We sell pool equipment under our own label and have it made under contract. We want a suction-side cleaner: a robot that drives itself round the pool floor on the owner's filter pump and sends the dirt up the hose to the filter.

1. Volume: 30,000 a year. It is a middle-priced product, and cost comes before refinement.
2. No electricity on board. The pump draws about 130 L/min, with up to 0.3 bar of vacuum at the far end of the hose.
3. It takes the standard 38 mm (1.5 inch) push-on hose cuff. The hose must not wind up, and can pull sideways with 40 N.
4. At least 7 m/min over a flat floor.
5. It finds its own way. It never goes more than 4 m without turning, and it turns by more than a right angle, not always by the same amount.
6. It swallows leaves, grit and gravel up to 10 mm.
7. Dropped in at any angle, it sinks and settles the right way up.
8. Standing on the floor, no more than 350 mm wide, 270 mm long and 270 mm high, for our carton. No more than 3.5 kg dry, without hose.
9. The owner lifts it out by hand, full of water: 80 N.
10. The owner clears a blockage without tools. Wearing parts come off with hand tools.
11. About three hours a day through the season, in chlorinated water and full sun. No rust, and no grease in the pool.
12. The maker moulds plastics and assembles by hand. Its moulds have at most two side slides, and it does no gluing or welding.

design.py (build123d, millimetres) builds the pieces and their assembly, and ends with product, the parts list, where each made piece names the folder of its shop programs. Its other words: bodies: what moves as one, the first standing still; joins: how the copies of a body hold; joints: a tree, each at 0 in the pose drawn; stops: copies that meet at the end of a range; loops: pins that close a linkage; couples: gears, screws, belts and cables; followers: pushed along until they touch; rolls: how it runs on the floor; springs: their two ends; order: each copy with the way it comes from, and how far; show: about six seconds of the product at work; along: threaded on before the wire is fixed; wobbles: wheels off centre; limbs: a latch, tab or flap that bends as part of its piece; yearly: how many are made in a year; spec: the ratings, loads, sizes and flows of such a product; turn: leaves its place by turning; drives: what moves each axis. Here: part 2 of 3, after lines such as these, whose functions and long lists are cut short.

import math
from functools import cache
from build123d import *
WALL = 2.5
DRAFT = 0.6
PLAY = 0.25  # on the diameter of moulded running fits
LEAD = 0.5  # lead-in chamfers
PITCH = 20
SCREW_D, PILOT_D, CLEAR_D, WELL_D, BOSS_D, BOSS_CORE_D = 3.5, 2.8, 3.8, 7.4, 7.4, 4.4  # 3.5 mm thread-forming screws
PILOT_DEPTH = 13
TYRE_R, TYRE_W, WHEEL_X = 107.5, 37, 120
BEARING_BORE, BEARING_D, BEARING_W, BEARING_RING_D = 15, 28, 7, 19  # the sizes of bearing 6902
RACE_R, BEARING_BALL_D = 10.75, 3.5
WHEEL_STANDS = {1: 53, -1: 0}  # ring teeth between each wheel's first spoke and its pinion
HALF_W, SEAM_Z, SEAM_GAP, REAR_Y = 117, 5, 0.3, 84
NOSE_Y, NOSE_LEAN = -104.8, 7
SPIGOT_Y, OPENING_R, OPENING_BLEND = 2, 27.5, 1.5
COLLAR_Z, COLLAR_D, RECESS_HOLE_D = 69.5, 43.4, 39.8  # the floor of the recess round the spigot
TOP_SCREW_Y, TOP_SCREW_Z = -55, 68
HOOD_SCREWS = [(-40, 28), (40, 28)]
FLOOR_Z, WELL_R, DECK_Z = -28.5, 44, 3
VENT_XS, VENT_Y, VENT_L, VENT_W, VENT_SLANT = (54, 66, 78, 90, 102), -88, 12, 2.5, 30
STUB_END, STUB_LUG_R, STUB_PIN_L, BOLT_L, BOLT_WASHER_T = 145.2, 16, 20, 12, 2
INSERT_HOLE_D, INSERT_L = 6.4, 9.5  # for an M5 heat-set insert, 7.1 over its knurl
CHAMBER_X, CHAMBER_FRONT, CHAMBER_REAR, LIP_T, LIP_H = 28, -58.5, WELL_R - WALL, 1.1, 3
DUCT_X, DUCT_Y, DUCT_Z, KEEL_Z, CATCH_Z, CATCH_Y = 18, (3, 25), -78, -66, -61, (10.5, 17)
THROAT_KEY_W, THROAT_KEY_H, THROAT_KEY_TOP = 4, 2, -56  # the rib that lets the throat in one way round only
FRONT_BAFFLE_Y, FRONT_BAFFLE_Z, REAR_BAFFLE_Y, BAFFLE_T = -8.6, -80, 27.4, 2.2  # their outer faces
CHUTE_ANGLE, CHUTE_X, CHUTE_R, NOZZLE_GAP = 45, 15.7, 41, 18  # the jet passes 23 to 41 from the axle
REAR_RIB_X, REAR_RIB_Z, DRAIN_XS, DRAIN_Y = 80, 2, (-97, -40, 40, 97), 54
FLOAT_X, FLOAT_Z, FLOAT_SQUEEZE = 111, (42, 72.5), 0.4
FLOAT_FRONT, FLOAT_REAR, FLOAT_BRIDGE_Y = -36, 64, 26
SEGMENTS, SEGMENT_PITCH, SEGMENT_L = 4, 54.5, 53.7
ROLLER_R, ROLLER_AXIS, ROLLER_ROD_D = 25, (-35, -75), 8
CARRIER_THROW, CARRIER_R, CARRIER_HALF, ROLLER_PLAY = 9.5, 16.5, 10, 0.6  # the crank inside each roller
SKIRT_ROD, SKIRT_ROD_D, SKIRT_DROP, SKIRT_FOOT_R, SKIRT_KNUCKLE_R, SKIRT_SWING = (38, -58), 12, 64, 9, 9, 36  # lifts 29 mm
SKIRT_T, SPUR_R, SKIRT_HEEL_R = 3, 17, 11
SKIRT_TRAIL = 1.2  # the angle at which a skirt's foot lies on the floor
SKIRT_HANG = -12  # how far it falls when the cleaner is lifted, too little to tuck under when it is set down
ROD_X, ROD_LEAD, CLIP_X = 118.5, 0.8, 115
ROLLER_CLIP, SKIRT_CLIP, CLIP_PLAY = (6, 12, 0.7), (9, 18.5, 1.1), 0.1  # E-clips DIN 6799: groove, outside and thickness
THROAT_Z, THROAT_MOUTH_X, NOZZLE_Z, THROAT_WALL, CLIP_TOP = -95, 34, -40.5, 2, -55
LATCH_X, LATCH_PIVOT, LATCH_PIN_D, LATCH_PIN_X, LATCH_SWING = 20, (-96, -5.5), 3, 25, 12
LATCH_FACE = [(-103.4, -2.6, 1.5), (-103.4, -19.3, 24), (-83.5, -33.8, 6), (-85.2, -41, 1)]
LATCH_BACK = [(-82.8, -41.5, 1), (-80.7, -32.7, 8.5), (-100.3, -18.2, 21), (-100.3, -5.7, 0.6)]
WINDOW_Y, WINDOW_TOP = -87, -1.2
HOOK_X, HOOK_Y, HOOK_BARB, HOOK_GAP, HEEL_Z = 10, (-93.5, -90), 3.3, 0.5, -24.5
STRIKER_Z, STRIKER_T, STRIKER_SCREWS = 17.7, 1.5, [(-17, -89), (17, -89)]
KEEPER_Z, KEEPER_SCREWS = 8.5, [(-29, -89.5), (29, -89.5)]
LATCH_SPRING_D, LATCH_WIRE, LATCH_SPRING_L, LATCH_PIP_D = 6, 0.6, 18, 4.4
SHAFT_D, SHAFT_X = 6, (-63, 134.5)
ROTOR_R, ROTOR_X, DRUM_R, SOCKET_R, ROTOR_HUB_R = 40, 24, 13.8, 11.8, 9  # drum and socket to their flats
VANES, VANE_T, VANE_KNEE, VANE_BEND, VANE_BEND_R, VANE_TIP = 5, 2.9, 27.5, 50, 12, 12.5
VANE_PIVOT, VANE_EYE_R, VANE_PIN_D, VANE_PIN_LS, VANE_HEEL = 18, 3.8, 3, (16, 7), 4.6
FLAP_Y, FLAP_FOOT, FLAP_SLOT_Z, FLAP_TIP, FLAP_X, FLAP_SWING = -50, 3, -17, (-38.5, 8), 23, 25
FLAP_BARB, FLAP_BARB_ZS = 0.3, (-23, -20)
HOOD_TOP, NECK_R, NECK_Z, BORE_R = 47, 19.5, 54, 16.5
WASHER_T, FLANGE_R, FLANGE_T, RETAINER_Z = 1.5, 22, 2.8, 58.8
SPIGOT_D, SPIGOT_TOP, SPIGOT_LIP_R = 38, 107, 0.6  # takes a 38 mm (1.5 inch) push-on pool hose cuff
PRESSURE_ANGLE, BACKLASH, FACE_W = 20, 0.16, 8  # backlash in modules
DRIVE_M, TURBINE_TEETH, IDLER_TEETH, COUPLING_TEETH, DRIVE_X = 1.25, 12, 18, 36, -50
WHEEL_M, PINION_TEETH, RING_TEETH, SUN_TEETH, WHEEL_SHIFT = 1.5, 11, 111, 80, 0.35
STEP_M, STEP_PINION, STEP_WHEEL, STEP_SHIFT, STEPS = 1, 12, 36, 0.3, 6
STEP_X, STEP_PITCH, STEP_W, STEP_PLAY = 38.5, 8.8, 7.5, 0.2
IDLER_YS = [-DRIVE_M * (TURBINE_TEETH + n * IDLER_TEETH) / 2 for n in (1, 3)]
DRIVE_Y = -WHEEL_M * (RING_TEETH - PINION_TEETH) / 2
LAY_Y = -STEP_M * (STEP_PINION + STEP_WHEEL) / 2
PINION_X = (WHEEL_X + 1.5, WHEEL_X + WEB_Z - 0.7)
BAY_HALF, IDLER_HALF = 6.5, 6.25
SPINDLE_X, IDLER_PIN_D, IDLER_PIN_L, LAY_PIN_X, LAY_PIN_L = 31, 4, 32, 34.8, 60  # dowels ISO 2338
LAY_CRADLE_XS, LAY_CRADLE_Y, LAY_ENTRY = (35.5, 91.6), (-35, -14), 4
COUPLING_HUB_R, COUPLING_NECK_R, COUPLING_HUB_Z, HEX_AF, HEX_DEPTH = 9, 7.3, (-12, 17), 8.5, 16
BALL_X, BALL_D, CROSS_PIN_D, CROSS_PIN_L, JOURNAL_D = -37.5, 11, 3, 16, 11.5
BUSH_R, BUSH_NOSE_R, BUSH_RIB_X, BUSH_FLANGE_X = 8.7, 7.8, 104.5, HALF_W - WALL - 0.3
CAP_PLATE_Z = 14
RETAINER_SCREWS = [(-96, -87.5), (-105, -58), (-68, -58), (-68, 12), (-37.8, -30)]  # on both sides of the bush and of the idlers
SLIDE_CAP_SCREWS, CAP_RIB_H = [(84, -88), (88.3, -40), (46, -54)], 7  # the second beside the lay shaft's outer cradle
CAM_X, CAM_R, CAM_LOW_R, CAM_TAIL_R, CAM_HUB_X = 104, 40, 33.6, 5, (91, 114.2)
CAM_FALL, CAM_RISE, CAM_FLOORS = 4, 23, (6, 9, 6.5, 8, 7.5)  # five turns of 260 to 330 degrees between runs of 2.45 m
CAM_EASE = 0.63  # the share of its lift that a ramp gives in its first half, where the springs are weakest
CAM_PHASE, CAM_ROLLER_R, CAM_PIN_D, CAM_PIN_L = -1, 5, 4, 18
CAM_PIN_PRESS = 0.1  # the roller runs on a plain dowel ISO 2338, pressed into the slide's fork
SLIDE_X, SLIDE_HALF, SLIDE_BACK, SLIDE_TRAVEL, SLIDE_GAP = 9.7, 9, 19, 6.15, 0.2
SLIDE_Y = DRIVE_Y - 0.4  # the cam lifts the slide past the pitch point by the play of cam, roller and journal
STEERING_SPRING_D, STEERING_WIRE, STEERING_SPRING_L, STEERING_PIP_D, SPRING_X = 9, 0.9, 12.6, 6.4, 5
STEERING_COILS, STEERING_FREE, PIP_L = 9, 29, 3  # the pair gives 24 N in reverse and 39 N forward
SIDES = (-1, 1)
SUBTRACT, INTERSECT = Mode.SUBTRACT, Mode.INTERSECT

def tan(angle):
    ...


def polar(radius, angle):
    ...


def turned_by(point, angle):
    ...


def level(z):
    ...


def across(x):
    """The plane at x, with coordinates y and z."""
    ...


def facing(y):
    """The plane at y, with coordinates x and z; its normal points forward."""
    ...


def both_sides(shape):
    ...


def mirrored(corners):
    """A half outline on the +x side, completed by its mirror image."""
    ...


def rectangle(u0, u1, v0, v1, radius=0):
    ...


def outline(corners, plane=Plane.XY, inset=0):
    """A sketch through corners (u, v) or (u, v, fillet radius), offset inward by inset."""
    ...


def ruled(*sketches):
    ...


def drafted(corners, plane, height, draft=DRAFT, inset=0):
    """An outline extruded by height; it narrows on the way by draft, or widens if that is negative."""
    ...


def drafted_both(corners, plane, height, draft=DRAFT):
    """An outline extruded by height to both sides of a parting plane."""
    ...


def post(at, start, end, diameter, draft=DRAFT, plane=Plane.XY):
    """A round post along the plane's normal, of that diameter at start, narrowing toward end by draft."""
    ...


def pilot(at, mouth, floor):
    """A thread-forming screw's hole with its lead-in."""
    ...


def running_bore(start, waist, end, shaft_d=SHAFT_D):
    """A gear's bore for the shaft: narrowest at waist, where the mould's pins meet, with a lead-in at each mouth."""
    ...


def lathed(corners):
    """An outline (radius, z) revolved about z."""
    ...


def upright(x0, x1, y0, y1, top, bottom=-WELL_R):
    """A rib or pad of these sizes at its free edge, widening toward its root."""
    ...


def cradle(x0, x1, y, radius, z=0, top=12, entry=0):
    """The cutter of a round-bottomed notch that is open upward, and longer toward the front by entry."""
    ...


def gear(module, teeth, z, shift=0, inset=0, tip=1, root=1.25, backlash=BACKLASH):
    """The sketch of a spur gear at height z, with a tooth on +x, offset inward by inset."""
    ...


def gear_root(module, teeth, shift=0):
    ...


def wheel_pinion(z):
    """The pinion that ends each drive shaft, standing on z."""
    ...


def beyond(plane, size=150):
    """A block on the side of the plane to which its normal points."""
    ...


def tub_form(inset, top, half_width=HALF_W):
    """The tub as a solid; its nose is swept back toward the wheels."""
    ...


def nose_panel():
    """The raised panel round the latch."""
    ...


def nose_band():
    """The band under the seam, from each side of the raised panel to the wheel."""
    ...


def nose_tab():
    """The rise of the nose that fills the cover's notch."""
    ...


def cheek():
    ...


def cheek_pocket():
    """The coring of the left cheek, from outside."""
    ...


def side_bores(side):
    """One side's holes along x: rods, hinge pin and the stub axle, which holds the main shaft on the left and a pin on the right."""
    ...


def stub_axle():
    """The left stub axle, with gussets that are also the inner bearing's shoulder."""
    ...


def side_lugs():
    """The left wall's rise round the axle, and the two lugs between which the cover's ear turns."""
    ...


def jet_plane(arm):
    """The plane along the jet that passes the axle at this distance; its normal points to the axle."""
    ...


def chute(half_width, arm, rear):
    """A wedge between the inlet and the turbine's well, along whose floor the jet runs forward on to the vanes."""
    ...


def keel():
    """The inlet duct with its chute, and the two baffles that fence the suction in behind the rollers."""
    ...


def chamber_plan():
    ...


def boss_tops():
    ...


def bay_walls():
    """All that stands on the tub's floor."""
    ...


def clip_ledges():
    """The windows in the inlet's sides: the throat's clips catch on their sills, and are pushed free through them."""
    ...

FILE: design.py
def bay_notches():
    """What is cored from above: the cradles of shafts and springs, the clips' windows and the chute."""
    seat_y, shaft_r = SLIDE_Y - SLIDE_HALF - STEERING_SPRING_L, SHAFT_D / 2 + 0.03
    bay = (DRIVE_X - BAY_HALF - WALL - 1, DRIVE_X + BAY_HALF + WALL + 1)
    swing = [(DRIVE_Y - 8.5, 12), (DRIVE_Y - 7.5, -7.5, 6), (DRIVE_Y + 14, -7.5, 6), (DRIVE_Y + 15, 12)]
    springs = [Pos(CAM_X + side * SPRING_X, seat_y) * Rot(0, 0, 90) * cradle(0, 4, 0, STEERING_SPRING_D / 2 + 0.15) for side in SIDES]
    return [
        cradle(-CHAMBER_X - 4, CHAMBER_X + 4, 0, ROTOR_HUB_R + 0.5),
        cradle(*bay, 0, shaft_r),
        *[cradle(*bay, y, IDLER_PIN_D / 2 + 0.03) for y in IDLER_YS],
        cradle(bay[0], DRIVE_X, DRIVE_Y, COUPLING_NECK_R + PLAY / 2),
        cradle(DRIVE_X, bay[1], DRIVE_Y, COUPLING_HUB_R + PLAY / 2),
        *[cradle(x - 1, x + WALL + 1, LAY_Y, shaft_r, entry=LAY_ENTRY) for x in LAY_CRADLE_XS],
        cradle(-BUSH_RIB_X - 1, -BUSH_RIB_X + WALL + 1, DRIVE_Y, BUSH_NOSE_R + 0.03),
        cradle(-HALF_W - 1, -HALF_W + WALL + 1, DRIVE_Y, BUSH_R + 0.03),
        *[drafted(swing, across(x - WALL - 1), WALL + 2, 0) for x in (CAM_X - SLIDE_X - SLIDE_GAP, HALF_W)],
        cradle(-LATCH_PIN_X, LATCH_PIN_X, LATCH_PIVOT[0], LATCH_PIN_D / 2 + 0.03, LATCH_PIVOT[1], 0),
        *springs,
        clip_ledges(),
        chute(CHUTE_X, CHUTE_R, DUCT_Y[0] + 1),
    ]


def underside_openings():
    """What is cored from below: the inlet with its keyway, the latch's window, the vents, the drains and the screw bosses."""
    inlet = drafted(rectangle(-DUCT_X, DUCT_X, *DUCT_Y, 2), level(DUCT_Z), -WELL_R + 14 - DUCT_Z)
    window = drafted(rectangle(-LATCH_X - 0.4, LATCH_X + 0.4, NOSE_Y - 5, WINDOW_Y), level(WINDOW_TOP), FLOOR_Z - 6, -DRAFT)
    vent = drafted(rectangle(-VENT_W / 2, VENT_W / 2, -VENT_L / 2, VENT_L / 2, 1), level(-14), FLOOR_Z + 10, -1)
    vents = [slot for x in VENT_XS for slot in both_sides(Pos(x, VENT_Y) * Rot(0, 0, VENT_SLANT) * vent)]
    cores = [post(at, top - PILOT_DEPTH - 2, -WELL_R - 1, BOSS_CORE_D - 0.4, -1) for at, top in boss_tops()]
    drains = [Pos(x, DRAIN_Y) * vent for x in DRAIN_XS]
    half = THROAT_KEY_W / 2 + 0.4
    keyway = drafted(rectangle(-half, half, DUCT_Y[1] - 1, REAR_BAFFLE_Y + 1), level(DUCT_Z), THROAT_KEY_TOP + 0.5 - DUCT_Z)
    return [inlet, keyway, window, *vents, *drains, *cores]


@cache
def make_chassis():
    with BuildPart() as room:
        add(tub_form(WALL, SEAM_Z + 1))
        add(drafted(rectangle(-HALF_W + WALL, HALF_W - WALL, -150, 150), level(SEAM_Z), -WELL_R - 10), mode=INTERSECT)
    with BuildPart() as inside:
        add(bay_walls())
        add(tub_form(WALL / 2, KEEPER_Z + 5, HALF_W - WALL / 2), mode=INTERSECT)
    with BuildPart() as chassis:
        add(tub_form(0, SEAM_Z))
        add([nose_band(), nose_panel(), *both_sides(cheek()), *keel()])
        add(room.part, mode=SUBTRACT)
        add(both_sides(cheek_pocket()), mode=SUBTRACT)
        add([nose_tab(), *[piece for feature in (*side_lugs(), stub_axle()) for piece in both_sides(feature)]])
        add(inside.part)
        add(bay_notches(), mode=SUBTRACT)
        add(underside_openings(), mode=SUBTRACT)
        add(side_bores(1) + side_bores(-1), mode=SUBTRACT)
        add([pilot(at, top, top - PILOT_DEPTH) for at, top in boss_tops()], mode=SUBTRACT)
    return chassis.part


@cache
def make_latch():
    """Its spring holds the heel behind the tab against the chassis, so that the striker always finds the hook's lead-in."""
    y, z = LATCH_PIVOT
    front, back = HOOK_Y
    catch_z, spring_z = STRIKER_Z + STRIKER_T + HOOK_GAP, KEEPER_Z + WALL / 2
    shelf = [(y - 1, LATCH_BACK[-1][1]), (y - 1, LATCH_FACE[0][1])]
    hook = [
        (y + 1, z - 2), (back, z + 3.5, 4), (back, catch_z + 7, 0.8), (front + 0.8, catch_z + 7, 0.8),
        (front - HOOK_BARB, catch_z + 0.8), (front - HOOK_BARB, catch_z), (front, catch_z), (front, z + 5), (y, z + 2.2),
    ]
    heel_y = WINDOW_Y + (WINDOW_TOP - HEEL_Z) * tan(DRAFT) - 0.03
    heel = [(heel_y - 6, HEEL_Z), (heel_y, HEEL_Z, 0.5), (heel_y, HEEL_Z - 5)]
    tip_y, tip_z = LATCH_FACE[-1][:2]
    with BuildPart() as latch:
        add(drafted_both(LATCH_FACE + LATCH_BACK + shelf, Plane.YZ, LATCH_X))
        corner = [(LATCH_X - 2.5, tip_z - 1), (LATCH_X + 1, tip_z - 1), (LATCH_X + 1, tip_z + 5)]
        add(both_sides(drafted(corner, facing(tip_y + 8), 16, 0)), mode=SUBTRACT)
        panel = [
            (LATCH_FACE[0][0] - 0.4, -6.5), (LATCH_FACE[1][0] - 0.4, LATCH_FACE[1][1] - 0.2, 24.4), (-92, -28.1), (-91.2, -27),
            (LATCH_FACE[1][0] + 1, LATCH_FACE[1][1] + 0.5, 22), (LATCH_FACE[0][0] + 1, -6.5),
        ]
        add(drafted_both(panel, Plane.YZ, LATCH_X - 3.5))
        add([post((tip_y + 0.5 + 0.23 * rise, tip_z + rise), 0, side * 11, 1.6, DRAFT, Plane.YZ) for rise in (2, 4.4) for side in SIDES])
        add([post(LATCH_PIVOT, side * LATCH_X, 0, LATCH_PIN_D + 3.6, -DRAFT, Plane.YZ) for side in SIDES])
        add([drafted_both(hook, Plane.YZ, HOOK_X), drafted_both(heel, Plane.YZ, HOOK_X / 2)])
        add([post(LATCH_PIVOT, 0, side * (LATCH_X + 1), LATCH_PIN_D + PLAY / 2, -DRAFT, Plane.YZ) for side in SIDES], mode=SUBTRACT)
        add(post((0, spring_z), -back + 1, -back - PIP_L, LATCH_PIP_D, 3, Plane.XZ))
    return latch.part


@cache
def make_spigot():
    foot = NECK_Z + WASHER_T
    lean = (SPIGOT_TOP - foot) * tan(DRAFT)
    top_r = SPIGOT_D / 2 - 0.2
    side = [
        (top_r + lean - 2.3, foot), (FLANGE_R, foot), (FLANGE_R - 0.1, foot + FLANGE_T), (top_r + lean, foot + FLANGE_T),
        (top_r, SPIGOT_TOP, 0.8), (top_r - 2.3, SPIGOT_TOP, SPIGOT_LIP_R),
    ]
    with BuildPart() as spigot:
        revolve(outline(side, Plane.XZ), Axis.Z)
    return spigot.part


@cache
def make_roller():
    """A drum with one web; the short hub inside it runs on the carrier."""
    half, bore_r, lean = SEGMENT_L / 2, CARRIER_R + ROLLER_PLAY / 2, SEGMENT_L / 2 * tan(DRAFT)
    hub = [(bore_r, 0), (bore_r + 0.1, CARRIER_HALF - LEAD), (bore_r + LEAD, CARRIER_HALF), (bore_r + 2, CARRIER_HALF)]
    one_end = [*hub, (bore_r + 2.2, 1.1, 1), (ROLLER_R - 2.5, 1.1, 1), (ROLLER_R - 2.5 + lean, half), (ROLLER_R - lean, half, 0.7), (ROLLER_R, 0)]
    with BuildPart() as roller:
        revolve(outline(one_end + [(r, -z, *rest) for r, z, *rest in reversed(one_end[1:-1])], Plane.XZ), Axis.Z)
    return roller.part


@cache
def make_roller_carrier():
    """A crank on the rod, hidden in its roller, which can so rise and fall alone."""
    reach, lean = SEGMENT_L / 2, CARRIER_HALF * tan(DRAFT)
    one_end = [(CARRIER_R - lean, CARRIER_HALF), (CARRIER_R - 2, CARRIER_HALF), (CARRIER_R - 2.2, 1.1), (0, 1.1)]
    with BuildPart() as carrier:
        with Locations((CARRIER_THROW, 0)):
            add(lathed([(CARRIER_R, 0), *one_end, *[(r, -z) for r, z in reversed(one_end)]]))
        add([post((0, 0), side * reach, 0, ROLLER_ROD_D + 4.6, -DRAFT) for side in SIDES])
        add(running_bore(-reach, 0, reach, ROLLER_ROD_D), mode=SUBTRACT)
    return carrier.part


# Rear skirts, throat and float


def skirt_stop(radius, swing):
    """A finger on the skirt's knuckle that meets the baffle at this swing: above the rod if the skirt rises, below it if it falls."""
    half_t, side = SKIRT_T / 2, math.copysign(1, swing)
    gap = SKIRT_ROD[0] - REAR_BAFFLE_Y - max(SKIRT_ROD[1] + side * radius - KEEL_Z, 0) * tan(DRAFT)
    angle = 180 - side * math.degrees(math.acos((gap - half_t - 0.05) / radius)) - swing - SKIRT_TRAIL
    finger = rectangle(SKIRT_ROD_D / 2, radius + half_t, -half_t, half_t, half_t - 0.1)
    return [turned_by(corner[:2], angle) + corner[2:] for corner in finger]


@cache
def make_rear_skirt():
    """Drawn hanging from its knuckle at the origin; spur and heel, as wide as the blade, stop it against the baffle."""
    half_t, reach = SKIRT_T / 2, SEGMENT_L / 2
    foot_x, bottom = SKIRT_FOOT_R - half_t, -SKIRT_DROP - SKIRT_FOOT_R
    toe = [(foot_x + 4, bottom, 6), (foot_x + 10, bottom + 4, 1), (foot_x + 8.4, bottom + 6.5, 1), (foot_x + 3.2, bottom + 2 * half_t, 3.3)]
    blade = [
        (-half_t, -SKIRT_ROD_D / 2 - 1), (-half_t, bottom, SKIRT_FOOT_R), *toe,
        (half_t, bottom + 2 * half_t, SKIRT_FOOT_R - 2 * half_t), (half_t, -SKIRT_ROD_D / 2 - 1),
    ]
    with BuildPart() as skirt:
        add(drafted_both(blade, Plane.XY, reach))
        add([drafted_both(skirt_stop(*stop), Plane.XY, reach) for stop in ((SPUR_R, SKIRT_SWING), (SKIRT_HEEL_R, SKIRT_HANG))])
        add([post((0, 0), side * reach, 0, 2 * SKIRT_KNUCKLE_R - 0.4, -DRAFT) for side in SIDES])
        add(running_bore(-reach, 0, reach, SKIRT_ROD_D), mode=SUBTRACT)
    return skirt.part


def throat_slit():
    """The slit round the throat's left clip."""
    (y0, y1), root, width = CATCH_Y, DUCT_Z + 2, 1.4
    around = [
        (y0 - width, root), (y0, root), (y0, CLIP_TOP), (y1, CLIP_TOP), (y1, root), (y1 + width, root),
        (y1 + width, CLIP_TOP + width), (y0 - width, CLIP_TOP + width),
    ]
    return drafted(around, across(DUCT_X - THROAT_WALL - 1), 5, -1)


def throat_mouth():
    return rectangle(-THROAT_MOUTH_X, THROAT_MOUTH_X, DUCT_Y[0] - 0.9, DUCT_Y[1] + 0.9, 5)


def throat_neck():
    return rectangle(-DUCT_X + 0.15, DUCT_X - 0.15, DUCT_Y[0] + 0.15, DUCT_Y[1] - 0.15, 3)


def throat_passage():
    lean = (NOZZLE_Z - DUCT_Z) * tan(DRAFT)
    mouth = outline(throat_mouth(), level(THROAT_Z), THROAT_WALL + 0.9)
    waist, top = outline(throat_neck(), level(DUCT_Z - 2.5), THROAT_WALL), outline(throat_neck(), level(NOZZLE_Z), THROAT_WALL + lean)
    return (ruled(mouth, waist, top) - beyond(jet_plane(CHUTE_R - NOZZLE_GAP))).solid()


@cache
def make_throat():
    """Its rear wall leans forward, and with the chassis' chute makes the nozzle; the mouth takes in only what the nozzle passes."""
    y0, y1 = DUCT_Y
    sill, crest = CATCH_Z + 0.3, DUCT_X + 0.55
    barb = [(DUCT_X - 1.5, sill), (crest, sill), (crest, sill + 1), (DUCT_X - 0.6, CLIP_TOP + 0.5), (DUCT_X - 1.5, CLIP_TOP + 0.5)]
    lip = -CHUTE_R * math.sqrt(2) - y0 - 1.5
    outlet = [(y0 - 1, lip), (y0 + 3.4, lip), (y0 + 3.9, NOZZLE_Z + 1), (y0 - 1, NOZZLE_Z + 1)]
    key = rectangle(-THROAT_KEY_W / 2 - 0.2, THROAT_KEY_W / 2 + 0.2, y1 - 1.5, y1 + THROAT_KEY_H + 0.2)
    with BuildPart() as throat:
        loft(
            [outline(throat_mouth(), level(THROAT_Z)), outline(rectangle(-DUCT_X - 1.5, DUCT_X + 1.5, y0 - 0.6, y1 + 0.6, 3), level(DUCT_Z))],
            ruled=True,
        )
        add(drafted(throat_neck(), level(DUCT_Z), NOZZLE_Z - DUCT_Z))
        add(drafted(key, level(THROAT_Z), THROAT_KEY_TOP - THROAT_Z))
        add(beyond(jet_plane(CHUTE_R - NOZZLE_GAP - THROAT_WALL)), mode=SUBTRACT)
        extrude(outline(outlet, Plane.YZ), THROAT_MOUTH_X, both=True, mode=SUBTRACT)
        add(both_sides(drafted(barb, facing(CATCH_Y[1] + 0.5), CATCH_Y[1] - CATCH_Y[0] + 1, 0)))
        add([throat_passage(), *both_sides(throat_slit())], mode=SUBTRACT)
    return throat.part


def hood_towers(squeeze=0):
    return [post(at, RETAINER_Z, DECK_Z, WELL_D + 4.2 - squeeze, -DRAFT) for at in HOOD_SCREWS]


@cache
def make_float():
    """A saddle of closed-cell foam under the cover's shoulders, pushed on to the hood's towers and kept down by the swivel retainer."""
    (floor, top), ears_x = FLOAT_Z, HOOD_SCREWS[1][0] + 8
    side = [(FLOAT_FRONT, floor), (FLOAT_REAR, floor), (FLOAT_REAR - 0.3, floor + 3, 3), (36, top, 40), (FLOAT_FRONT + 1, top, 14)]
    with BuildPart() as saddle:
        extrude(outline(side, Plane.YZ), FLOAT_X + 1, both=True)
        add(drafted(rectangle(-FLOAT_X, FLOAT_X, -REAR_Y, REAR_Y), level(floor), top - floor + 1, 1.5), mode=INTERSECT)
        add(drafted(rectangle(-CHAMBER_X - 3, CHAMBER_X + 3, -REAR_Y, FLOAT_BRIDGE_Y, 3), level(floor), top - floor, -1.5), mode=SUBTRACT)
        add(drafted(rectangle(-ears_x, ears_x, -REAR_Y, REAR_Y), level(RETAINER_Z), top - RETAINER_Z + 1, -1.5), mode=SUBTRACT)
        add(hood_towers(FLOAT_SQUEEZE), mode=SUBTRACT)
    return saddle.part


# Latch keeper and striker


@cache
def make_latch_keeper():
    (y, z), spring_r = LATCH_PIVOT, LATCH_SPRING_D / 2
    middle, seat_y, side = KEEPER_Z + WALL / 2, HOOK_Y[1] + LATCH_SPRING_L, KEEPER_SCREWS[1][0] + 4.5
    stop_y = y + (HOOK_Y[1] - y) / math.cos(math.radians(LATCH_SWING)) + (KEEPER_Z + WALL - z) * tan(LATCH_SWING)
    half = [
        (spring_r + 1.5, seat_y), (spring_r + 1.5, stop_y), (HOOK_X + 1, stop_y), (HOOK_X + 1, y - 3.5), (side, y - 3.5, 4),
        (side, y + 14, 3), (12, seat_y + 4, 3),
    ]
    with BuildPart() as keeper:
        add(drafted_both(mirrored(half), level(middle), WALL / 2, 1))
        add(both_sides(drafted(rectangle(LATCH_X + 0.9, LATCH_X + 3.4, y - 3, y + 3.5), level(KEEPER_Z), z + LATCH_PIN_D / 2 + 0.03 - KEEPER_Z)))
        add(both_sides(drafted(rectangle(LATCH_PIN_X + 0.2, LATCH_PIN_X + 2.6, y - 3, y + 1.2), level(KEEPER_Z), z - LATCH_PIN_D / 2 - KEEPER_Z)))
        add(drafted_both(rectangle(-spring_r - 1, spring_r + 1, seat_y - 0.05, seat_y + WALL), level(middle), spring_r + 0.5))
        add(post((0, middle), -seat_y - 1, -seat_y + PIP_L, LATCH_PIP_D, 3, Plane.XZ))
        add([post(at, KEEPER_Z - 1, KEEPER_Z + WALL + 1, CLEAR_D, -1) for at in KEEPER_SCREWS], mode=SUBTRACT)
    return keeper.part


def striker_outline():
    front, rear, edge = HOOK_Y[0] - 5.6, STRIKER_SCREWS[0][1] + 6, HOOK_Y[0] - 0.3
    return mirrored([(HOOK_X + 1, edge, 1), (HOOK_X + 1, rear, 1), (STRIKER_SCREWS[1][0] + 6, rear, 3), (STRIKER_SCREWS[1][0] + 6, front, 3)])


@cache
def make_striker():
    with BuildPart() as striker:
        extrude(outline(striker_outline()), STRIKER_T, dir=(0, 0, 1))
        with Locations(*STRIKER_SCREWS):
            Hole(CLEAR_D / 2)
    return striker.part


# Turbine, hood and swivel


ROTOR_BORE = (DRIVE_X - BAY_HALF + 0.3, DRIVE_X, DRIVE_X + FACE_W / 2 + 1 + WALL)
DISC_END = STEP_X + STEP_PITCH - STEP_PLAY
DISC_BORE = (STEP_X - 0.7 - WALL, STEP_X + 2, DISC_END)


def vane_blade():
    """A vane's blade on +x, cupped toward the rising water."""
    half = VANE_T / 2
    knee = half * tan(VANE_BEND / 2)
    tips = [(VANE_KNEE + u, v, 1) for u, v in (turned_by((VANE_TIP, side * half), VANE_BEND) for side in SIDES)]
    return [(VANE_PIVOT, -half), (VANE_KNEE + knee, -half, VANE_BEND_R + half), *tips, (VANE_KNEE - knee, half, VANE_BEND_R - half), (VANE_PIVOT, half)]


@cache
def make_vane():
    """Its slit eye turns on a pin of each side disc. The water holds its heel against the drum; a stone ahead of it folds it back."""
    top, length, pivot, sole = ROTOR_X - 0.2, 2 * ROTOR_X - 0.4, (VANE_PIVOT, 0), DRUM_R + 0.03
    heel = [(VANE_PIVOT - 2.6, 0), (sole, -VANE_HEEL + 0.6, 1), (sole, -VANE_HEEL - 0.9, 0.8), (sole + 2.2, -VANE_HEEL - 0.7, 0.8), (VANE_PIVOT + 1, -2)]
    slit = [tuple(Vector(pivot) + Vector(turned_by(corner[:2], 70)))[:2] for corner in rectangle(0, VANE_EYE_R + 1, -0.7, 0.7)]
    with BuildPart() as vane:
        add([drafted(vane_blade(), level(top), -length), drafted(heel, level(top), -length), post(pivot, top, -top, 2 * VANE_EYE_R)])
        add([post(pivot, top, -top, VANE_PIN_D + PLAY, -DRAFT), drafted(slit, level(top), -length, -DRAFT)], mode=SUBTRACT)
    return vane.part


def pentagon(flat_r, corner_r):
    """The outline of the rotor's drum, with a flat under each vane."""
    return [(*polar(flat_r / math.cos(math.pi / VANES), (corner + 0.5) * 360 / VANES), corner_r) for corner in range(VANES)]


def vane_pin(root, length, diameter):
    """A vane's pin, standing on a side disc at root and pointing toward the other."""
    way = -math.copysign(1, root)
    tip, tip_r = root + way * length, diameter / 2 - length * tan(DRAFT)
    return Pos(VANE_PIVOT, 0) * lathed([(0, root), (diameter / 2, root), (tip_r, tip - way), (tip_r - 0.8, tip), (0, tip)])


@cache
def make_turbine_rotor():
    """The drum, with one side disc, the vanes' long pins and the travel pinion."""
    back, (end, waist, inside), shoulder = -ROTOR_X - WALL, ROTOR_BORE, ROTOR_BORE[2] - WALL
    outer = [(0, end), (4.8, end), (5, shoulder), (ROTOR_HUB_R - 0.15, shoulder), (ROTOR_HUB_R + 0.05, back), (ROTOR_R, back), (ROTOR_R - 0.05, -ROTOR_X)]
    inner = [(ROTOR_HUB_R - 2.4, -ROTOR_X), (ROTOR_HUB_R - 2.7, inside), (0, inside)]
    with BuildPart() as rotor:
        add(drafted(pentagon(DRUM_R, 4), level(ROTOR_X), -2 * ROTOR_X, -DRAFT))
        add(drafted(pentagon(SOCKET_R, 2), level(ROTOR_X), -2 * ROTOR_X), mode=SUBTRACT)
        revolve(outline(outer + inner, Plane.XZ), Axis.Z)
        with PolarLocations(0, VANES):
            add(vane_pin(-ROTOR_X, VANE_PIN_LS[0], VANE_PIN_D + 4 * ROTOR_X * tan(DRAFT)))
        loft([gear(DRIVE_M, TURBINE_TEETH, shoulder - depth, inset=depth * tan(DRAFT)) for depth in (0, FACE_W)], ruled=True)
        add(running_bore(end, waist, inside), mode=SUBTRACT)
    return rotor.part


def step_pinion(start, end, inset=0):
    """A pinion of the steering train, from its root to its free end."""
    return ruled(*[gear(STEP_M, STEP_PINION, z, STEP_SHIFT, inset + (z - start) * tan(DRAFT)) for z in (start, end)])


@cache
def make_turbine_disc():
    """The other side disc, with the vanes' short pins and the steering pinion. The drum drives its pilot, and the gears beside it keep it on."""
    face, (inside, waist, end), shoulder = ROTOR_X + WALL, DISC_BORE, DISC_BORE[0] + WALL
    outer = [(0, shoulder), (ROTOR_HUB_R - 0.1, shoulder), (ROTOR_HUB_R + 0.05, face), (ROTOR_R - 0.05, face), (ROTOR_R, ROTOR_X)]
    inner = [(ROTOR_HUB_R - 2.4, ROTOR_X), (ROTOR_HUB_R - 2.6, inside), (0, inside)]
    flats, depth = pentagon(SOCKET_R - 0.08, 4), VANE_PIN_LS[1] + 2
    with BuildPart() as disc:
        add(drafted(flats, level(ROTOR_X), -depth, 1.5))
        add(drafted(flats, level(ROTOR_X), -depth, -1, 1.9), mode=SUBTRACT)
        revolve(outline(outer + inner, Plane.XZ), Axis.Z)
        with PolarLocations(0, VANES):
            add(vane_pin(ROTOR_X, VANE_PIN_LS[1], VANE_PIN_D))
        add(step_pinion(shoulder, end))
        add(running_bore(inside, waist, end), mode=SUBTRACT)
    return disc.part


@cache
def make_debris_flap():
    """A soft blade whose barbed foot is pinched in a slot; it bends forward to let leaves by."""
    floor, half, (tip_y, tip_z) = FLOOR_Z + WALL, FLAP_FOOT / 2 - 0.1, FLAP_TIP
    foot = [
        (half, floor),
        *[corner for z in FLAP_BARB_ZS for corner in ((half, z - 1.8), (FLAP_FOOT / 2 + FLAP_BARB, z), (half, z + 0.3))],
        (half, FLAP_SLOT_Z + 1),
    ]
    front = [*[(FLAP_Y - y, z) for y, z in foot], (FLAP_Y - 1.1, FLAP_SLOT_Z + 4), (FLAP_Y - 1.1, -5, 18), (tip_y - 1.6, tip_z + 1.5)]
    back = [(tip_y, tip_z), (FLAP_Y + 1.1, -5.8, 15.8), (FLAP_Y + 1.1, FLAP_SLOT_Z + 4), *[(FLAP_Y + y, z) for y, z in reversed(foot)]]
    with BuildPart() as flap:
        add(drafted_both(front + back, Plane.YZ, FLAP_X))
    return flap.part


def hood_form(wall):
    """The solid that the hood's outside, or with wall its inside, bounds."""
    front, rear, lean = CHAMBER_FRONT - WALL, CHAMBER_REAR + WALL, (HOOD_TOP - DECK_Z) * tan(1)
    side = [(front, DECK_Z - wall), (rear, DECK_Z - wall), (rear - lean, HOOD_TOP, 42), (front + lean, HOOD_TOP, 34)]
    slab = drafted(rectangle(-CHAMBER_X - WALL, CHAMBER_X + WALL, -100, 100), level(DECK_Z), HOOD_TOP, DRAFT, wall)
    return (drafted(side, across(-50), 100, 0, wall) & slab).solid()


def hood_notch():
    """The arch over the rotor's hubs."""
    radius = ROTOR_HUB_R + 0.5
    return post((0, 0), -CHAMBER_X - 4, CHAMBER_X + 4, 2 * radius, 0, Plane.YZ)


def hood_openings():
    """Holes from above: the outlet and the towers' screw holes."""
    return [
        post((0, SPIGOT_Y), 30, NECK_Z + 1, 2 * BORE_R - 0.5, -DRAFT),
        *[post(at, RETAINER_Z - WALL, RETAINER_Z + 1, CLEAR_D, -1) for at in HOOD_SCREWS],
    ]

@cache
def make_turbine_hood():
    boss = (0, TOP_SCREW_Y)
    tower_x, tower_y = HOOD_SCREWS[1]
    with BuildPart() as hood:
        add(hood_form(0))
        add([post((0, SPIGOT_Y), NECK_Z, 30, 2 * NECK_R, -DRAFT), post(boss, RETAINER_Z, 15, BOSS_D, -1)])
        add(upright(-0.9, 0.9, TOP_SCREW_Y, SPIGOT_Y - NECK_R + 1, NECK_Z - 3, 15))
        add(hood_towers())
        add(both_sides(upright(CHAMBER_X + 1, tower_x, tower_y - 0.9, tower_y + 0.9, 26, DECK_Z)))
        add(both_sides(upright(tower_x, tower_x + 11, tower_y - 0.9, tower_y + 0.9, FLOAT_Z[0], DECK_Z)))
        add(hood_form(WALL), mode=SUBTRACT)
        add(drafted(chamber_plan(), level(DECK_Z), LIP_H + 0.3, 1, -LIP_T - 0.3), mode=SUBTRACT)
        add([post(at, RETAINER_Z - WALL, DECK_Z - 1, WELL_D, -DRAFT) for at in HOOD_SCREWS], mode=SUBTRACT)
        add([post(boss, RETAINER_Z - PILOT_DEPTH - 2, 10, BOSS_CORE_D - 0.4, -1), pilot(boss, RETAINER_Z, RETAINER_Z - PILOT_DEPTH)], mode=SUBTRACT)
        add([hood_notch(), *hood_openings()], mode=SUBTRACT)
    return hood.part


@cache
def make_swivel_washer():
    skirt_r = NECK_R + 0.15
    side = [
        (BORE_R, 0), (skirt_r - 0.05, 0), (skirt_r, -2.5), (skirt_r + LEAD, -3), (skirt_r + 1.7, -3), (skirt_r + 1.6, WASHER_T),
        (BORE_R + 0.05, WASHER_T),
    ]
    with BuildPart() as washer:
        revolve(outline(side, Plane.XZ), Axis.Z)
    return washer.part


def retainer_holes():
    bore = post((0, SPIGOT_Y), RETAINER_Z, COLLAR_Z + 1, SPIGOT_D + 1.2, -DRAFT)
    return [bore, *[post(at, RETAINER_Z, RETAINER_Z + WALL + 1, CLEAR_D, -1) for at in (*HOOD_SCREWS, (0, TOP_SCREW_Y))]]


@cache
def make_swivel_retainer():
    """Its collar guides the spigot and passes the hose's pull on to the floor of the cover's recess."""
    ear_x, ear_y = HOOD_SCREWS[1]
    half = [(7, TOP_SCREW_Y - 6, 5), (7, -32, 10), (30, -20, 20), (33, ear_y - 12, 10), (ear_x + 6, ear_y - 6, 5), (ear_x + 6, ear_y + 6, 5)]
    with BuildPart() as retainer:
        add(drafted(mirrored(half), level(RETAINER_Z), WALL, 1))
        add(post((0, SPIGOT_Y), COLLAR_Z - 0.1, RETAINER_Z + 1, COLLAR_D, -DRAFT))
        add(retainer_holes(), mode=SUBTRACT)
    return retainer.part


# Wheel drive


def gear_rim(module, teeth, z, shift=0):
    """The sketch of a gear's toothed rim."""
    return gear(module, teeth, z, shift) - Face(Wire.make_circle(gear_root(module, teeth, shift) - 1, level(z)))


@cache
def make_idler_gear():
    rim_r = gear_root(DRIVE_M, IDLER_TEETH)
    half = [(0, IDLER_HALF), (4.2, IDLER_HALF), (4.3, 1.1), (rim_r - 1.7, 1.1), (rim_r - 1.6, FACE_W / 2), (rim_r - 0.5, FACE_W / 2)]
    with BuildPart() as idler:
        revolve(outline(half + [(r, -z) for r, z in reversed(half)], Plane.XZ), Axis.Z)
        extrude(gear_rim(DRIVE_M, IDLER_TEETH, -FACE_W / 2), FACE_W, dir=(0, 0, 1))
        add(running_bore(-IDLER_HALF, 0, IDLER_HALF, IDLER_PIN_D), mode=SUBTRACT)
    return idler.part


def hexagon(across_flats):
    return [polar(across_flats / math.sqrt(3), 60 * corner) for corner in range(6)]


def cross_pin_window(side, reach):
    """A window in the coupling's hub, in which an end of the cross pin can rock."""
    half_w, half_l, ball_z = CROSS_PIN_D / 2 + 0.15, CROSS_PIN_D / 2 + 0.5, BALL_X - DRIVE_X
    return drafted(rectangle(-half_w, half_w, ball_z - half_l, ball_z + half_l, 1), facing(side * BALL_D * 0.45), -side * reach, 0)


@cache
def make_coupling_gear():
    """Its hub takes the right shaft's hexagon in one end and the left shaft's ball and pin in the other."""
    z0, z1 = COUPLING_HUB_Z
    rim_r, thrust, ball_z, socket_r = gear_root(DRIVE_M, COUPLING_TEETH), BAY_HALF - 0.45, BALL_X - DRIVE_X, (BALL_D + PLAY) / 2
    floor = ball_z - socket_r - 0.1
    left = [
        (0, floor), (socket_r - 0.03, floor), (socket_r + 0.08, z1 - LEAD), (socket_r + LEAD, z1), (COUPLING_HUB_R - 0.15, z1),
        (COUPLING_HUB_R + 0.02, 1.25), (rim_r - 2.7, 1.25), (rim_r - 2.6, thrust), (rim_r - 0.6, thrust),
    ]
    right = [
        (rim_r - 0.5, 0), (rim_r - 0.6, -thrust), (rim_r - 2.6, -thrust), (rim_r - 2.7, -1.25), (COUPLING_NECK_R + 0.02, -1.25),
        (COUPLING_NECK_R - 0.1, z0), (0, z0),
    ]
    with BuildPart() as coupling:
        revolve(outline(left + right, Plane.XZ), Axis.Z)
        extrude(gear_rim(DRIVE_M, COUPLING_TEETH, -FACE_W / 2), FACE_W, dir=(0, 0, 1))
        add([cross_pin_window(side, COUPLING_HUB_R + 1) for side in SIDES], mode=SUBTRACT)
        add(drafted(hexagon(HEX_AF + 0.1), level(z0), HEX_DEPTH), mode=SUBTRACT)
    return coupling.part


HEX_END_X = DRIVE_X + COUPLING_HUB_Z[0] + HEX_DEPTH


def right_journal(x):
    """The right shaft's radius at the distance x from the cleaner's middle."""
    return JOURNAL_D / 2 - (PINION_X[0] - x) * tan(DRAFT)


@cache
def make_right_shaft():
    """z is the distance from the cleaner's middle."""
    end, shoulder, (root, tip) = -HEX_END_X + 0.2, -HEX_END_X + HEX_DEPTH, PINION_X
    middle = (end + tip) / 2
    with BuildPart() as shaft:
        add(drafted(hexagon(HEX_AF), level(shoulder), end - shoulder))
        add(post((0, 0), shoulder, root, 2 * right_journal(shoulder), -DRAFT))
        add(wheel_pinion(root))
        add([post((0, 0), tip, middle + 1.2, 6.6), post((0, 0), end, middle - 1.2, 5)], mode=SUBTRACT)
    return shaft.part


@cache
def make_shaft_bush():
    """z is the distance from the cleaner's middle; the flange lies inside the side wall."""
    nose, shoulder, flange, end = BUSH_RIB_X - WALL - 0.5, BUSH_RIB_X + 0.2, BUSH_FLANGE_X, PINION_X[0] - 0.3
    outer = [
        (BUSH_NOSE_R - 0.04, nose), (BUSH_NOSE_R, shoulder), (BUSH_R - 0.1, shoulder), (BUSH_R, flange - 2),
        (BUSH_R + 1.8, flange - 2), (BUSH_R + 1.85, flange), (BUSH_R, flange), (BUSH_R - 0.08, end),
    ]
    bore = [(right_journal(end) + PLAY / 2 + LEAD, end), (right_journal(end - LEAD) + PLAY / 2, end - LEAD), (right_journal(nose) + PLAY / 2, nose)]
    with BuildPart() as bush:
        revolve(outline(outer + bore, Plane.XZ), Axis.Z)
    return bush.part


def left_shaft_core():
    return post((0, 0), PINION_X[1] - BALL_X, CAM_X - BALL_X - SLIDE_X + 0.5, 6.6, DRAFT, Plane.YZ)


@cache
def make_left_shaft():
    """It lies along x from the centre of its ball; the journal is a barrel, so that it can swing in the slide."""
    journal, root, rib = CAM_X - BALL_X, PINION_X[0] - BALL_X, 1.4
    start, barrel_r, stem_r = journal - SLIDE_X - 2, JOURNAL_D / 2, BALL_D / 2 + 0.2
    barrel = [
        (0, start), (barrel_r - 0.6, start), (barrel_r + 0.02, journal, 12), (barrel_r - 0.6, 2 * journal - start),
        (barrel_r - 0.6, root), (0, root),
    ]
    spine = [(2, 3.6), (BALL_D - 2, 3.6), (BALL_D + 4, stem_r - 0.3), (start + 1, stem_r - 0.3)]
    spine += [(x, -r) for x, r in reversed(spine)]
    with BuildPart() as shaft:
        Sphere(BALL_D / 2, rotation=(0, 90, 0))
        add(drafted_both(spine, Plane.XY, rib, 1))
        add(drafted(spine, Plane.XZ.offset(-3), 6, 0) & drafted_both(rectangle(-10, root, -rib, rib), Plane.XY, 8, 1))
        disc = [(0, -1.2), (stem_r, -1), (stem_r, 1), (0, 1.2)]
        add([across(x) * lathed(disc) for x in range(2 * BALL_D, int(start) - 8, 15)])
        add([Plane.YZ * lathed(barrel), Plane.YZ * Rot(0, 0, 180) * wheel_pinion(root)])
        mouth = [(CROSS_PIN_D / 2, BALL_D / 2 - 0.7), (CROSS_PIN_D / 2 + 0.7, BALL_D / 2), (0, BALL_D / 2)]
        add([left_shaft_core(), lathed(mouth + [(r, -z) for r, z in reversed(mouth)])], mode=SUBTRACT)
    return shaft.part


def screw_wells(places):
    """Tubes that reach from a retaining plate down to the chassis' bosses, and their bores."""
    tubes = [post(at, DECK_Z, CAP_PLATE_Z + 1, WELL_D + 3.6, -1) for at in places]
    bores = [post(at, DECK_Z + WALL, CAP_PLATE_Z + WALL + 1, WELL_D, -1) + post(at, DECK_Z, DECK_Z + WALL, CLEAR_D, -1) for at in places]
    return tubes, bores


def hanging(x0, y0, y1, bottom=DECK_Z, thickness=2.1):
    return upright(x0, x0 + thickness, y0, y1, bottom, CAP_PLATE_Z + 1)


@cache
def make_shaft_retainer():
    """It closes the cradles of the right side and stops the main shaft and the idlers' spindles."""
    inner, outer, front, side = DRIVE_X + BAY_HALF, DRIVE_X - BAY_HALF, DRIVE_Y - 13, -HALF_W + 5.5
    (nose_x, nose_y), (_, bush_y), _, (tail_x, tail_y), (ear_x, ear_y) = RETAINER_SCREWS
    slot_y, edge = DRIVE_Y + 23, 6.2
    plan = [
        (inner + 3, front), (inner + 3, ear_y - 12, 2), (ear_x + edge, ear_y - 5, 4), (ear_x + edge, ear_y + 5, 4), (inner + 3, -10, 2),
        (outer - 4, tail_y + 7, 3), (tail_x - 7, tail_y + 7, 4), (tail_x - 7, -36, 6), (side, bush_y + 7, 4), (side, front),
        (nose_x - 9, front, 1), (nose_x - 4, nose_y - edge, 3), (nose_x + 4, nose_y - edge, 3), (nose_x + 9, front, 1),
        (outer + 0.1, front), (outer + 0.1, slot_y, 2), (inner - 0.1, slot_y, 2), (inner - 0.1, front),
    ]
    tubes, bores = screw_wells(RETAINER_SCREWS)
    arches = [
        (inner - 1, COUPLING_HUB_R + PLAY / 2), (outer - 3.5, COUPLING_NECK_R + PLAY / 2), (-BUSH_RIB_X - 1, BUSH_NOSE_R),
        (side - 0.5, BUSH_R - 0.02),
    ]
    with BuildPart() as retainer:
        add(drafted(plan, level(CAP_PLATE_Z), WALL, 1))
        add([
            hanging(inner + 0.3, front + 0.5, -12), hanging(outer - 2.4, front + 0.5, 8),
            hanging(-BUSH_RIB_X + 0.2, front + 0.5, bush_y), hanging(side + 0.5, front + 0.5, bush_y), *tubes,
        ])
        add(upright(side + 1, nose_x, front + 0.7, front + 2.7, DECK_Z + 2, CAP_PLATE_Z + 1))
        add([upright(x, x + 1.7, y - 1.6, y + 1.6, IDLER_PIN_D / 2 + 0.03, DECK_Z + 1) for x in (inner + 0.5, outer - 2.2) for y in IDLER_YS])
        add(hanging(-SPINDLE_X - IDLER_PIN_L - 2.5, IDLER_YS[1] - 4, 4, -SHAFT_D / 2))
        add(bores + [post((DRIVE_Y, 0), x, x + 4.5, 2 * radius, 0, Plane.YZ) for x, radius in arches], mode=SUBTRACT)
    return retainer.part


# Steering


@cache
def make_reduction_gear():
    rim_r, length, web = gear_root(STEP_M, STEP_WHEEL, -STEP_SHIFT), 2 * STEP_PITCH - STEP_PLAY, STEP_W - 2.2
    side = [
        (0, 0), (5, 0), (5.1, web), (rim_r - 2, web), (rim_r - 1.9, 0), (rim_r - 0.5, 0), (rim_r - 0.5, STEP_W), (4.6, STEP_W),
        (4.45, length), (0, length),
    ]
    with BuildPart() as step:
        revolve(outline(side, Plane.XZ), Axis.Z)
        extrude(gear_rim(STEP_M, STEP_WHEEL, 0, -STEP_SHIFT), STEP_W, dir=(0, 0, 1))
        add(step_pinion(STEP_W, STEP_W + STEP_PITCH))
        add(running_bore(0, STEP_W, length), mode=SUBTRACT)
    return step.part


def cam_track(z, inset):
    """The cam's outline: five lands, each followed by a steep fall, a floor of its own length and a long ramp that eases toward its top."""
    land = (360 - sum(CAM_FLOORS)) / len(CAM_FLOORS) - CAM_FALL - CAM_RISE
    steep, gentle = (math.degrees(inset * tan(angle) / CAM_R) for angle in (35, 10))
    edges, angle = [], CAM_PHASE

    def at(radius, turn):
        return Vector(*polar(radius - inset, turn), z)

    for floor in CAM_FLOORS:
        fall, rise, following = angle + land, angle + land + CAM_FALL + floor, angle + land + CAM_FALL + floor + CAM_RISE
        high = [at(CAM_R, turn) for turn in (angle + gentle, angle + land / 2, fall - steep)]
        low = [at(CAM_LOW_R, turn) for turn in (fall + CAM_FALL - steep, rise - floor / 2, rise + gentle)]
        ramp = [low[2], at(CAM_LOW_R + CAM_EASE * (CAM_R - CAM_LOW_R), rise + CAM_RISE / 2 + gentle), at(CAM_R, following + gentle)]
        edges += [Edge.make_three_point_arc(*high), Edge.make_line(high[2], low[0]), Edge.make_three_point_arc(*low), Edge.make_three_point_arc(*ramp)]
        angle = following
    return Face(Wire(edges))


@cache
def make_cam():
    """z is the distance from the cleaner's middle; the last reduction gear's pinion plugs into the hub."""
    (mouth, end), back = CAM_HUB_X, CAM_X - FACE_W / 2
    last = STEP_X + (STEPS - 1) * STEP_PITCH
    spline_floor, floor, lean = last + STEP_W + STEP_PITCH + 0.2, last + 2 * STEP_PITCH - STEP_PLAY + 0.05, FACE_W * tan(DRAFT)
    outer = [(4.75, mouth), (9.4, mouth), (9.7, back), (12, back), (12, back + WALL), (7.5, back + WALL), (7.4, floor + 3.2)]
    inner = [(CAM_TAIL_R + 0.3, floor + 3.2), (CAM_TAIL_R, end), (0, end), (0, floor), (4.6, floor)]
    with BuildPart() as plate:
        loft([cam_track(back, -0.8 * lean), cam_track(back + FACE_W, 0.2 * lean)], ruled=True)
        loft([cam_track(back + WALL, 2.8), cam_track(back + FACE_W, 2.8 - lean)], ruled=True, mode=SUBTRACT)
        add(post((0, 0), back, end, 22, 0), mode=SUBTRACT)
    with BuildPart() as cam:
        revolve(outline(outer + inner, Plane.XZ), Axis.Z)
        add(plate.part)
        add(step_pinion(last + STEP_W, spline_floor, -0.06), mode=SUBTRACT)
        add(running_bore(floor, CAM_X, end), mode=SUBTRACT)
    return cam.part


CAM_ROLLER_Y = -CAM_R - CAM_ROLLER_R
FORK_X = SLIDE_X - 2.8


def slide_bores():
    """The holes through the slide's left half: for the shaft and for the roller's pin."""
    return [
        post((0, 0), 0, SLIDE_X + 1, JOURNAL_D + PLAY, -DRAFT, Plane.YZ),
        post((CAM_ROLLER_Y - SLIDE_Y, 0), FORK_X - 0.5, SLIDE_X + 1, CAM_PIN_D - CAM_PIN_PRESS, 0, Plane.YZ),
    ]


def spring_pip():
    """A cross of two ribs that centres a steering spring on the slide."""
    half, root, tip = STEERING_PIP_D / 2, -SLIDE_HALF + 1, -SLIDE_HALF - PIP_L
    flat = drafted_both(mirrored([(half - 0.6, tip), (half, tip + 1), (half, root)]), Plane.XY, 0.8, 1)
    standing = drafted_both(rectangle(-0.8, 0.8, tip + 0.3, root), Plane.XY, half - 0.1, 1)
    return flat + standing


@cache
def make_steering_slide():
    """Drawn about the middle of the left shaft's journal."""
    pin_y, eye, lean = CAM_ROLLER_Y - SLIDE_Y, 4.6, SLIDE_HALF * tan(DRAFT)
    upper = [
        (-SLIDE_HALF + lean, SLIDE_HALF, 1), (SLIDE_BACK - lean, SLIDE_HALF, 1), (SLIDE_BACK - 0.05, eye + 1),
        (pin_y + eye - 0.1, eye, 4), (pin_y + eye, 0),
    ]
    side = [(-SLIDE_HALF, 0), *upper, *[(y, -z, *rest) for y, z, *rest in reversed(upper[:-1])]]
    with BuildPart() as slide:
        extrude(outline(side, Plane.YZ), SLIDE_X, both=True)
        pockets = [rectangle(-FORK_X, FORK_X, -SLIDE_HALF + WALL, SLIDE_BACK - WALL), rectangle(-FORK_X, FORK_X, SLIDE_BACK - 0.02, pin_y + 10)]
        add([drafted_both(pocket, Plane.XY, SLIDE_HALF + 1, -DRAFT) for pocket in pockets], mode=SUBTRACT)
        add(post((0, 0), -SLIDE_X, SLIDE_X, JOURNAL_D + 4.6, 0, Plane.YZ))
        add([Pos(side * SPRING_X) * spring_pip() for side in SIDES])
        add([bore for left in slide_bores() for bore in both_sides(left)], mode=SUBTRACT)
    return slide.part


@cache
def make_cam_roller():
    half, bore_r = FORK_X - 0.2, (CAM_PIN_D + PLAY) / 2
    one_end = [(bore_r, half - 0.3), (bore_r + 0.3, half), (CAM_ROLLER_R - 0.6, half), (CAM_ROLLER_R - 0.07, half - LEAD)]
    with BuildPart() as roller:
        revolve(outline([*one_end, (CAM_ROLLER_R, 0), *[(r, -z) for r, z in reversed(one_end)]], Plane.XZ), Axis.Z)
    return roller.part


def lay_wedge(x):
    """The finger that fills the entry of the cradle at x; its hollow takes the lay shaft's push, forward and up."""
    radius = SHAFT_D / 2 + 0.05
    finger = upright(x + 0.35, x + 2.15, LAY_Y - radius - LAY_ENTRY + 0.3, LAY_Y, -1, DECK_Z + 1)
    return finger - cradle(x, x + WALL, LAY_Y, radius).mirror(Plane.XY)


@cache
def make_slide_cap():
    """It roofs the slide's channel, keeps the springs down, and wedges the lay shaft into mesh between two end stops.

    Each fall of the cam drives the gears from behind and lifts the shaft's outer end, so that arm has a screw and a rib of its own.
    """
    (nose_x, _), (ear_x, ear_y), (_, bridge_y), edge = *SLIDE_CAP_SCREWS, 6.2
    left, right, front, rear = nose_x - 6.5, CAM_X + SLIDE_X, DRIVE_Y - 17, bridge_y + 6.5
    (inner_x, outer_x), end, rail_z, bridge = LAY_CRADLE_XS, LAY_CRADLE_Y[1], SLIDE_HALF + SLIDE_GAP, rear - 16
    roof = [(left, bridge, 2), (left, front - 2.3, 5), (left + 12, front - 2.3, 3), (left + 17, front, 3), (right, front), (right, rear, 2)]
    arms = [
        (outer_x + 6.5, rear, 3), (outer_x + 6.5, end, 2), (outer_x - 0.6, end, 1),
        (outer_x - 0.6, ear_y + edge, 1), (ear_x - edge, ear_y + edge, 5), (ear_x - edge, rear + 3, 2),
        (inner_x + WALL + 0.2, rear + 3, 2), (inner_x + WALL + 0.2, end), (inner_x - 3.5, end, 2), (inner_x - 3.5, bridge, 3),
    ]
    plan, top = roof + arms, CAP_PLATE_Z + WALL
    tubes, bores = screw_wells(SLIDE_CAP_SCREWS)
    ribs = [(left + 1, right - 1, DRIVE_Y - 6), (inner_x, right - 1, bridge + 1.5)]
    stops = [(LAY_PIN_X - 2.2, inner_x + 1), (outer_x + 1, LAY_PIN_X + LAY_PIN_L + 2.2)]
    with BuildPart() as cap:
        add(drafted(plan, level(CAP_PLATE_Z), WALL, 1))
        add([upright(x0, x1, y, y + 2, top + CAP_RIB_H, top - 1) for x0, x1, y in ribs])
        add(upright(outer_x + 2, outer_x + 4, bridge + 2.5, ear_y + edge, top + CAP_RIB_H, top - 1))
        add([hanging(CAM_X + side * (SLIDE_X - 1.5) - 1.05, front + 1, rear - 1, rail_z) for side in SIDES])
        add(upright(CAM_X - SLIDE_X + 1, right - 1, front + 0.5, front + 2.5, STEERING_SPRING_D / 2 + 0.4, CAP_PLATE_Z + 1))
        add([hanging(inner_x + 0.2, rear - 4, end - 1), hanging(outer_x + 0.2, rear + 2, end - 1), *tubes])
        add([lay_wedge(x) for x in LAY_CRADLE_XS])
        add([upright(x0, x1, LAY_Y - 2, LAY_Y + 2, DECK_Z + 0.5, CAP_PLATE_Z + 1) for x0, x1 in stops])
        add([upright(x, x + 1.9, LAY_Y - 1.9, LAY_Y + 1.9, -2, DECK_Z + 1) for x in (LAY_PIN_X - 2.1, LAY_PIN_X + LAY_PIN_L + 0.2)])
        add(bores, mode=SUBTRACT)
    return cap.part


def spring(diameter, wire, length):
    with BuildPart() as coil:
        revolve(outline(rectangle(diameter / 2 - wire, diameter / 2, 0, length), Plane.XZ), Axis.Z)
    return coil.part


@cache
def make_steering_spring():
    return spring(STEERING_SPRING_D, STEERING_WIRE, STEERING_SPRING_L)


@cache
def make_latch_spring():
    return spring(LATCH_SPRING_D, LATCH_WIRE, LATCH_SPRING_L)


# Steel rods


def rod(diameter, half_length, clip=None):
    """A rod along z about the origin, chamfered, with a groove for that E-clip near each end."""
    radius, groove = diameter / 2, []
    if clip:
        groove_d, _, thickness = clip
        far = CLIP_X + thickness + CLIP_PLAY
        groove = [(radius, CLIP_X), (groove_d / 2, CLIP_X), (groove_d / 2, far), (radius, far)]
    end = [*groove, (radius, half_length - ROD_LEAD), (radius - ROD_LEAD, half_length), (0, half_length)]
    with BuildPart() as bar:
        revolve(outline(end + [(r, -z) for r, z in reversed(end)], Plane.XZ), Axis.Z)
    return bar.part


@cache
def make_main_shaft():
    """With the retainer off it slides out of the left stub axle, and lifts out with turbine, gears and cam."""
    return rod(SHAFT_D, (SHAFT_X[1] - SHAFT_X[0]) / 2)


@cache
def make_roller_rod():
    return rod(ROLLER_ROD_D, ROD_X, ROLLER_CLIP)


@cache
def make_skirt_rod():
    """It bears the skirts' stop forces, and its 210 g trim the body."""
    return rod(SKIRT_ROD_D, ROD_X, SKIRT_CLIP)


# Standard parts


def revolved(corners):
    with BuildPart() as part:
        revolve(outline(corners, Plane.XZ), Axis.Z)
    return part.part


@cache
def make_screw(length):
    """Pan-head thread-forming screw, 3.5 mm, with a cross recess."""
    with BuildPart() as screw:
        revolve(
            outline(
                [(0, -length), (0.35, -length), (SCREW_D / 2, 2.8 - length), (SCREW_D / 2, 0), (3.3, 0), (3.3, 1.7), (2.25, 2.9), (0, 2.9)],
                Plane.XZ,
            ),
            Axis.Z,
        )
        with Locations((0, 0, 2.9)), PolarLocations(0, 2, 0, 180):
            Box(3.4, 0.7, 3, mode=SUBTRACT)
    return screw.part


@cache
def make_wheel_bolt():
    """ISO 4762 M5."""
    with BuildPart() as bolt:
        revolve(outline([(0, -BOLT_L), (1.9, -BOLT_L), (2.5, 0.6 - BOLT_L), (2.5, 0), (4.25, 0), (4.25, 4.5), (3.85, 5), (0, 5)], Plane.XZ), Axis.Z)
        extrude(outline(hexagon(4), level(5)), 2.75, dir=(0, 0, -1), mode=SUBTRACT)
    return bolt.part


@cache
def make_wheel_washer():
    """DIN 440 M5."""
    return revolved(rectangle(2.75, 9, 0, BOLT_WASHER_T))


@cache
def make_insert():
    """Drawn at the size of its hole, without the knurl that is melted into the wall."""
    return revolved(rectangle(2.5, INSERT_HOLE_D / 2, -INSERT_L, 0))


def ball_track(diameter):
    return Pos(0, 0, BEARING_W / 2) * Solid.make_torus(RACE_R, diameter / 2)


@cache
def make_bearing_inner_ring():
    with BuildPart() as ring:
        revolve(outline(rectangle(BEARING_BORE / 2, BEARING_RING_D / 2, 0, BEARING_W), Plane.XZ), Axis.Z)
        add(ball_track(BEARING_BALL_D + 0.2), mode=SUBTRACT)
    return ring.part


@cache
def make_bearing_outer_ring():
    """The balls and their cage are drawn with it, as one ring."""
    with BuildPart() as ring:
        revolve(outline(rectangle(2 * RACE_R - BEARING_RING_D / 2, BEARING_D / 2, 0, BEARING_W), Plane.XZ), Axis.Z)
        add(ball_track(BEARING_BALL_D))
    return ring.part


@cache
def make_dowel(diameter, length):
    """ISO 2338; a grooved pin as it sits in its hole."""
    radius, lead = diameter / 2, diameter / 10
    return revolved([(0, 0), (radius - lead, 0), (radius, lead), (radius, length - lead), (radius - lead, length), (0, length)])


@cache
def make_clip(groove_d, outside_d, thickness):
    """E-clip DIN 6799, open toward +x."""
    with BuildPart() as clip:
        revolve(outline(rectangle(groove_d / 2, outside_d / 2, 0, thickness), Plane.XZ), Axis.Z)
        extrude(outline(rectangle(0, outside_d, -0.42 * groove_d, 0.42 * groove_d)), thickness, mode=SUBTRACT)
    return clip.part


# Places
BODY = Pos(0, 0, TYRE_R) * Rot(PITCH, 0, 0)
FLIP = Rot(180, 0, 0)
SEGMENT_XS = [(n - (SEGMENTS - 1) / 2) * SEGMENT_PITCH for n in range(SEGMENTS)]


def on_axis(x, y=0, z=0, angle=0, side=1):
    """A place whose z runs parallel to the axle, toward that side."""
    return BODY * Plane((x, y, z), (0, side, 0), (side, 0, 0)).location * Rot(0, 0, angle)


def on_wheel(side):
    return on_axis(side * WHEEL_X, angle=90 + 90 * side - WHEEL_STANDS[side] * 360 / RING_TEETH, side=side)


def rearward(x, y, z):
    """A place whose z points to the rear."""
    return BODY * Pos(x, y, z) * Rot(-90, 0, 0)


def meshed(angle, teeth, mate_teeth, toward):
    """How a gear must stand to mesh with one that stands at angle and sees it in the direction toward."""
    return (toward + 180 + 180 / mate_teeth - (angle - toward) * teeth / mate_teeth) % (360 / mate_teeth)


TURBINE_ANGLE = 15
IDLER_ANGLES = [meshed(TURBINE_ANGLE, TURBINE_TEETH, IDLER_TEETH, 180)]
IDLER_ANGLES.append(meshed(IDLER_ANGLES[0], IDLER_TEETH, IDLER_TEETH, 180))
STEP_YS = [LAY_Y, 0] * (STEPS // 2)
STEP_ANGLES = [meshed(TURBINE_ANGLE, STEP_PINION, STEP_WHEEL, 180)]
for step_y in STEP_YS[1:]:
    STEP_ANGLES.append(meshed(STEP_ANGLES[-1], STEP_PINION, STEP_WHEEL, 180 if step_y else 0))
CAM_ANGLE = STEP_ANGLES[-1] + 180 - 360 / STEP_PINION
VANE_ANGLES = [TURBINE_ANGLE + 360 * n / VANES for n in range(VANES)]
LEFT_SHAFT = BODY * Pos(BALL_X, DRIVE_Y, 0) * Rot(0, 0, math.degrees(math.atan2(SLIDE_Y - DRIVE_Y, CAM_X - BALL_X)))
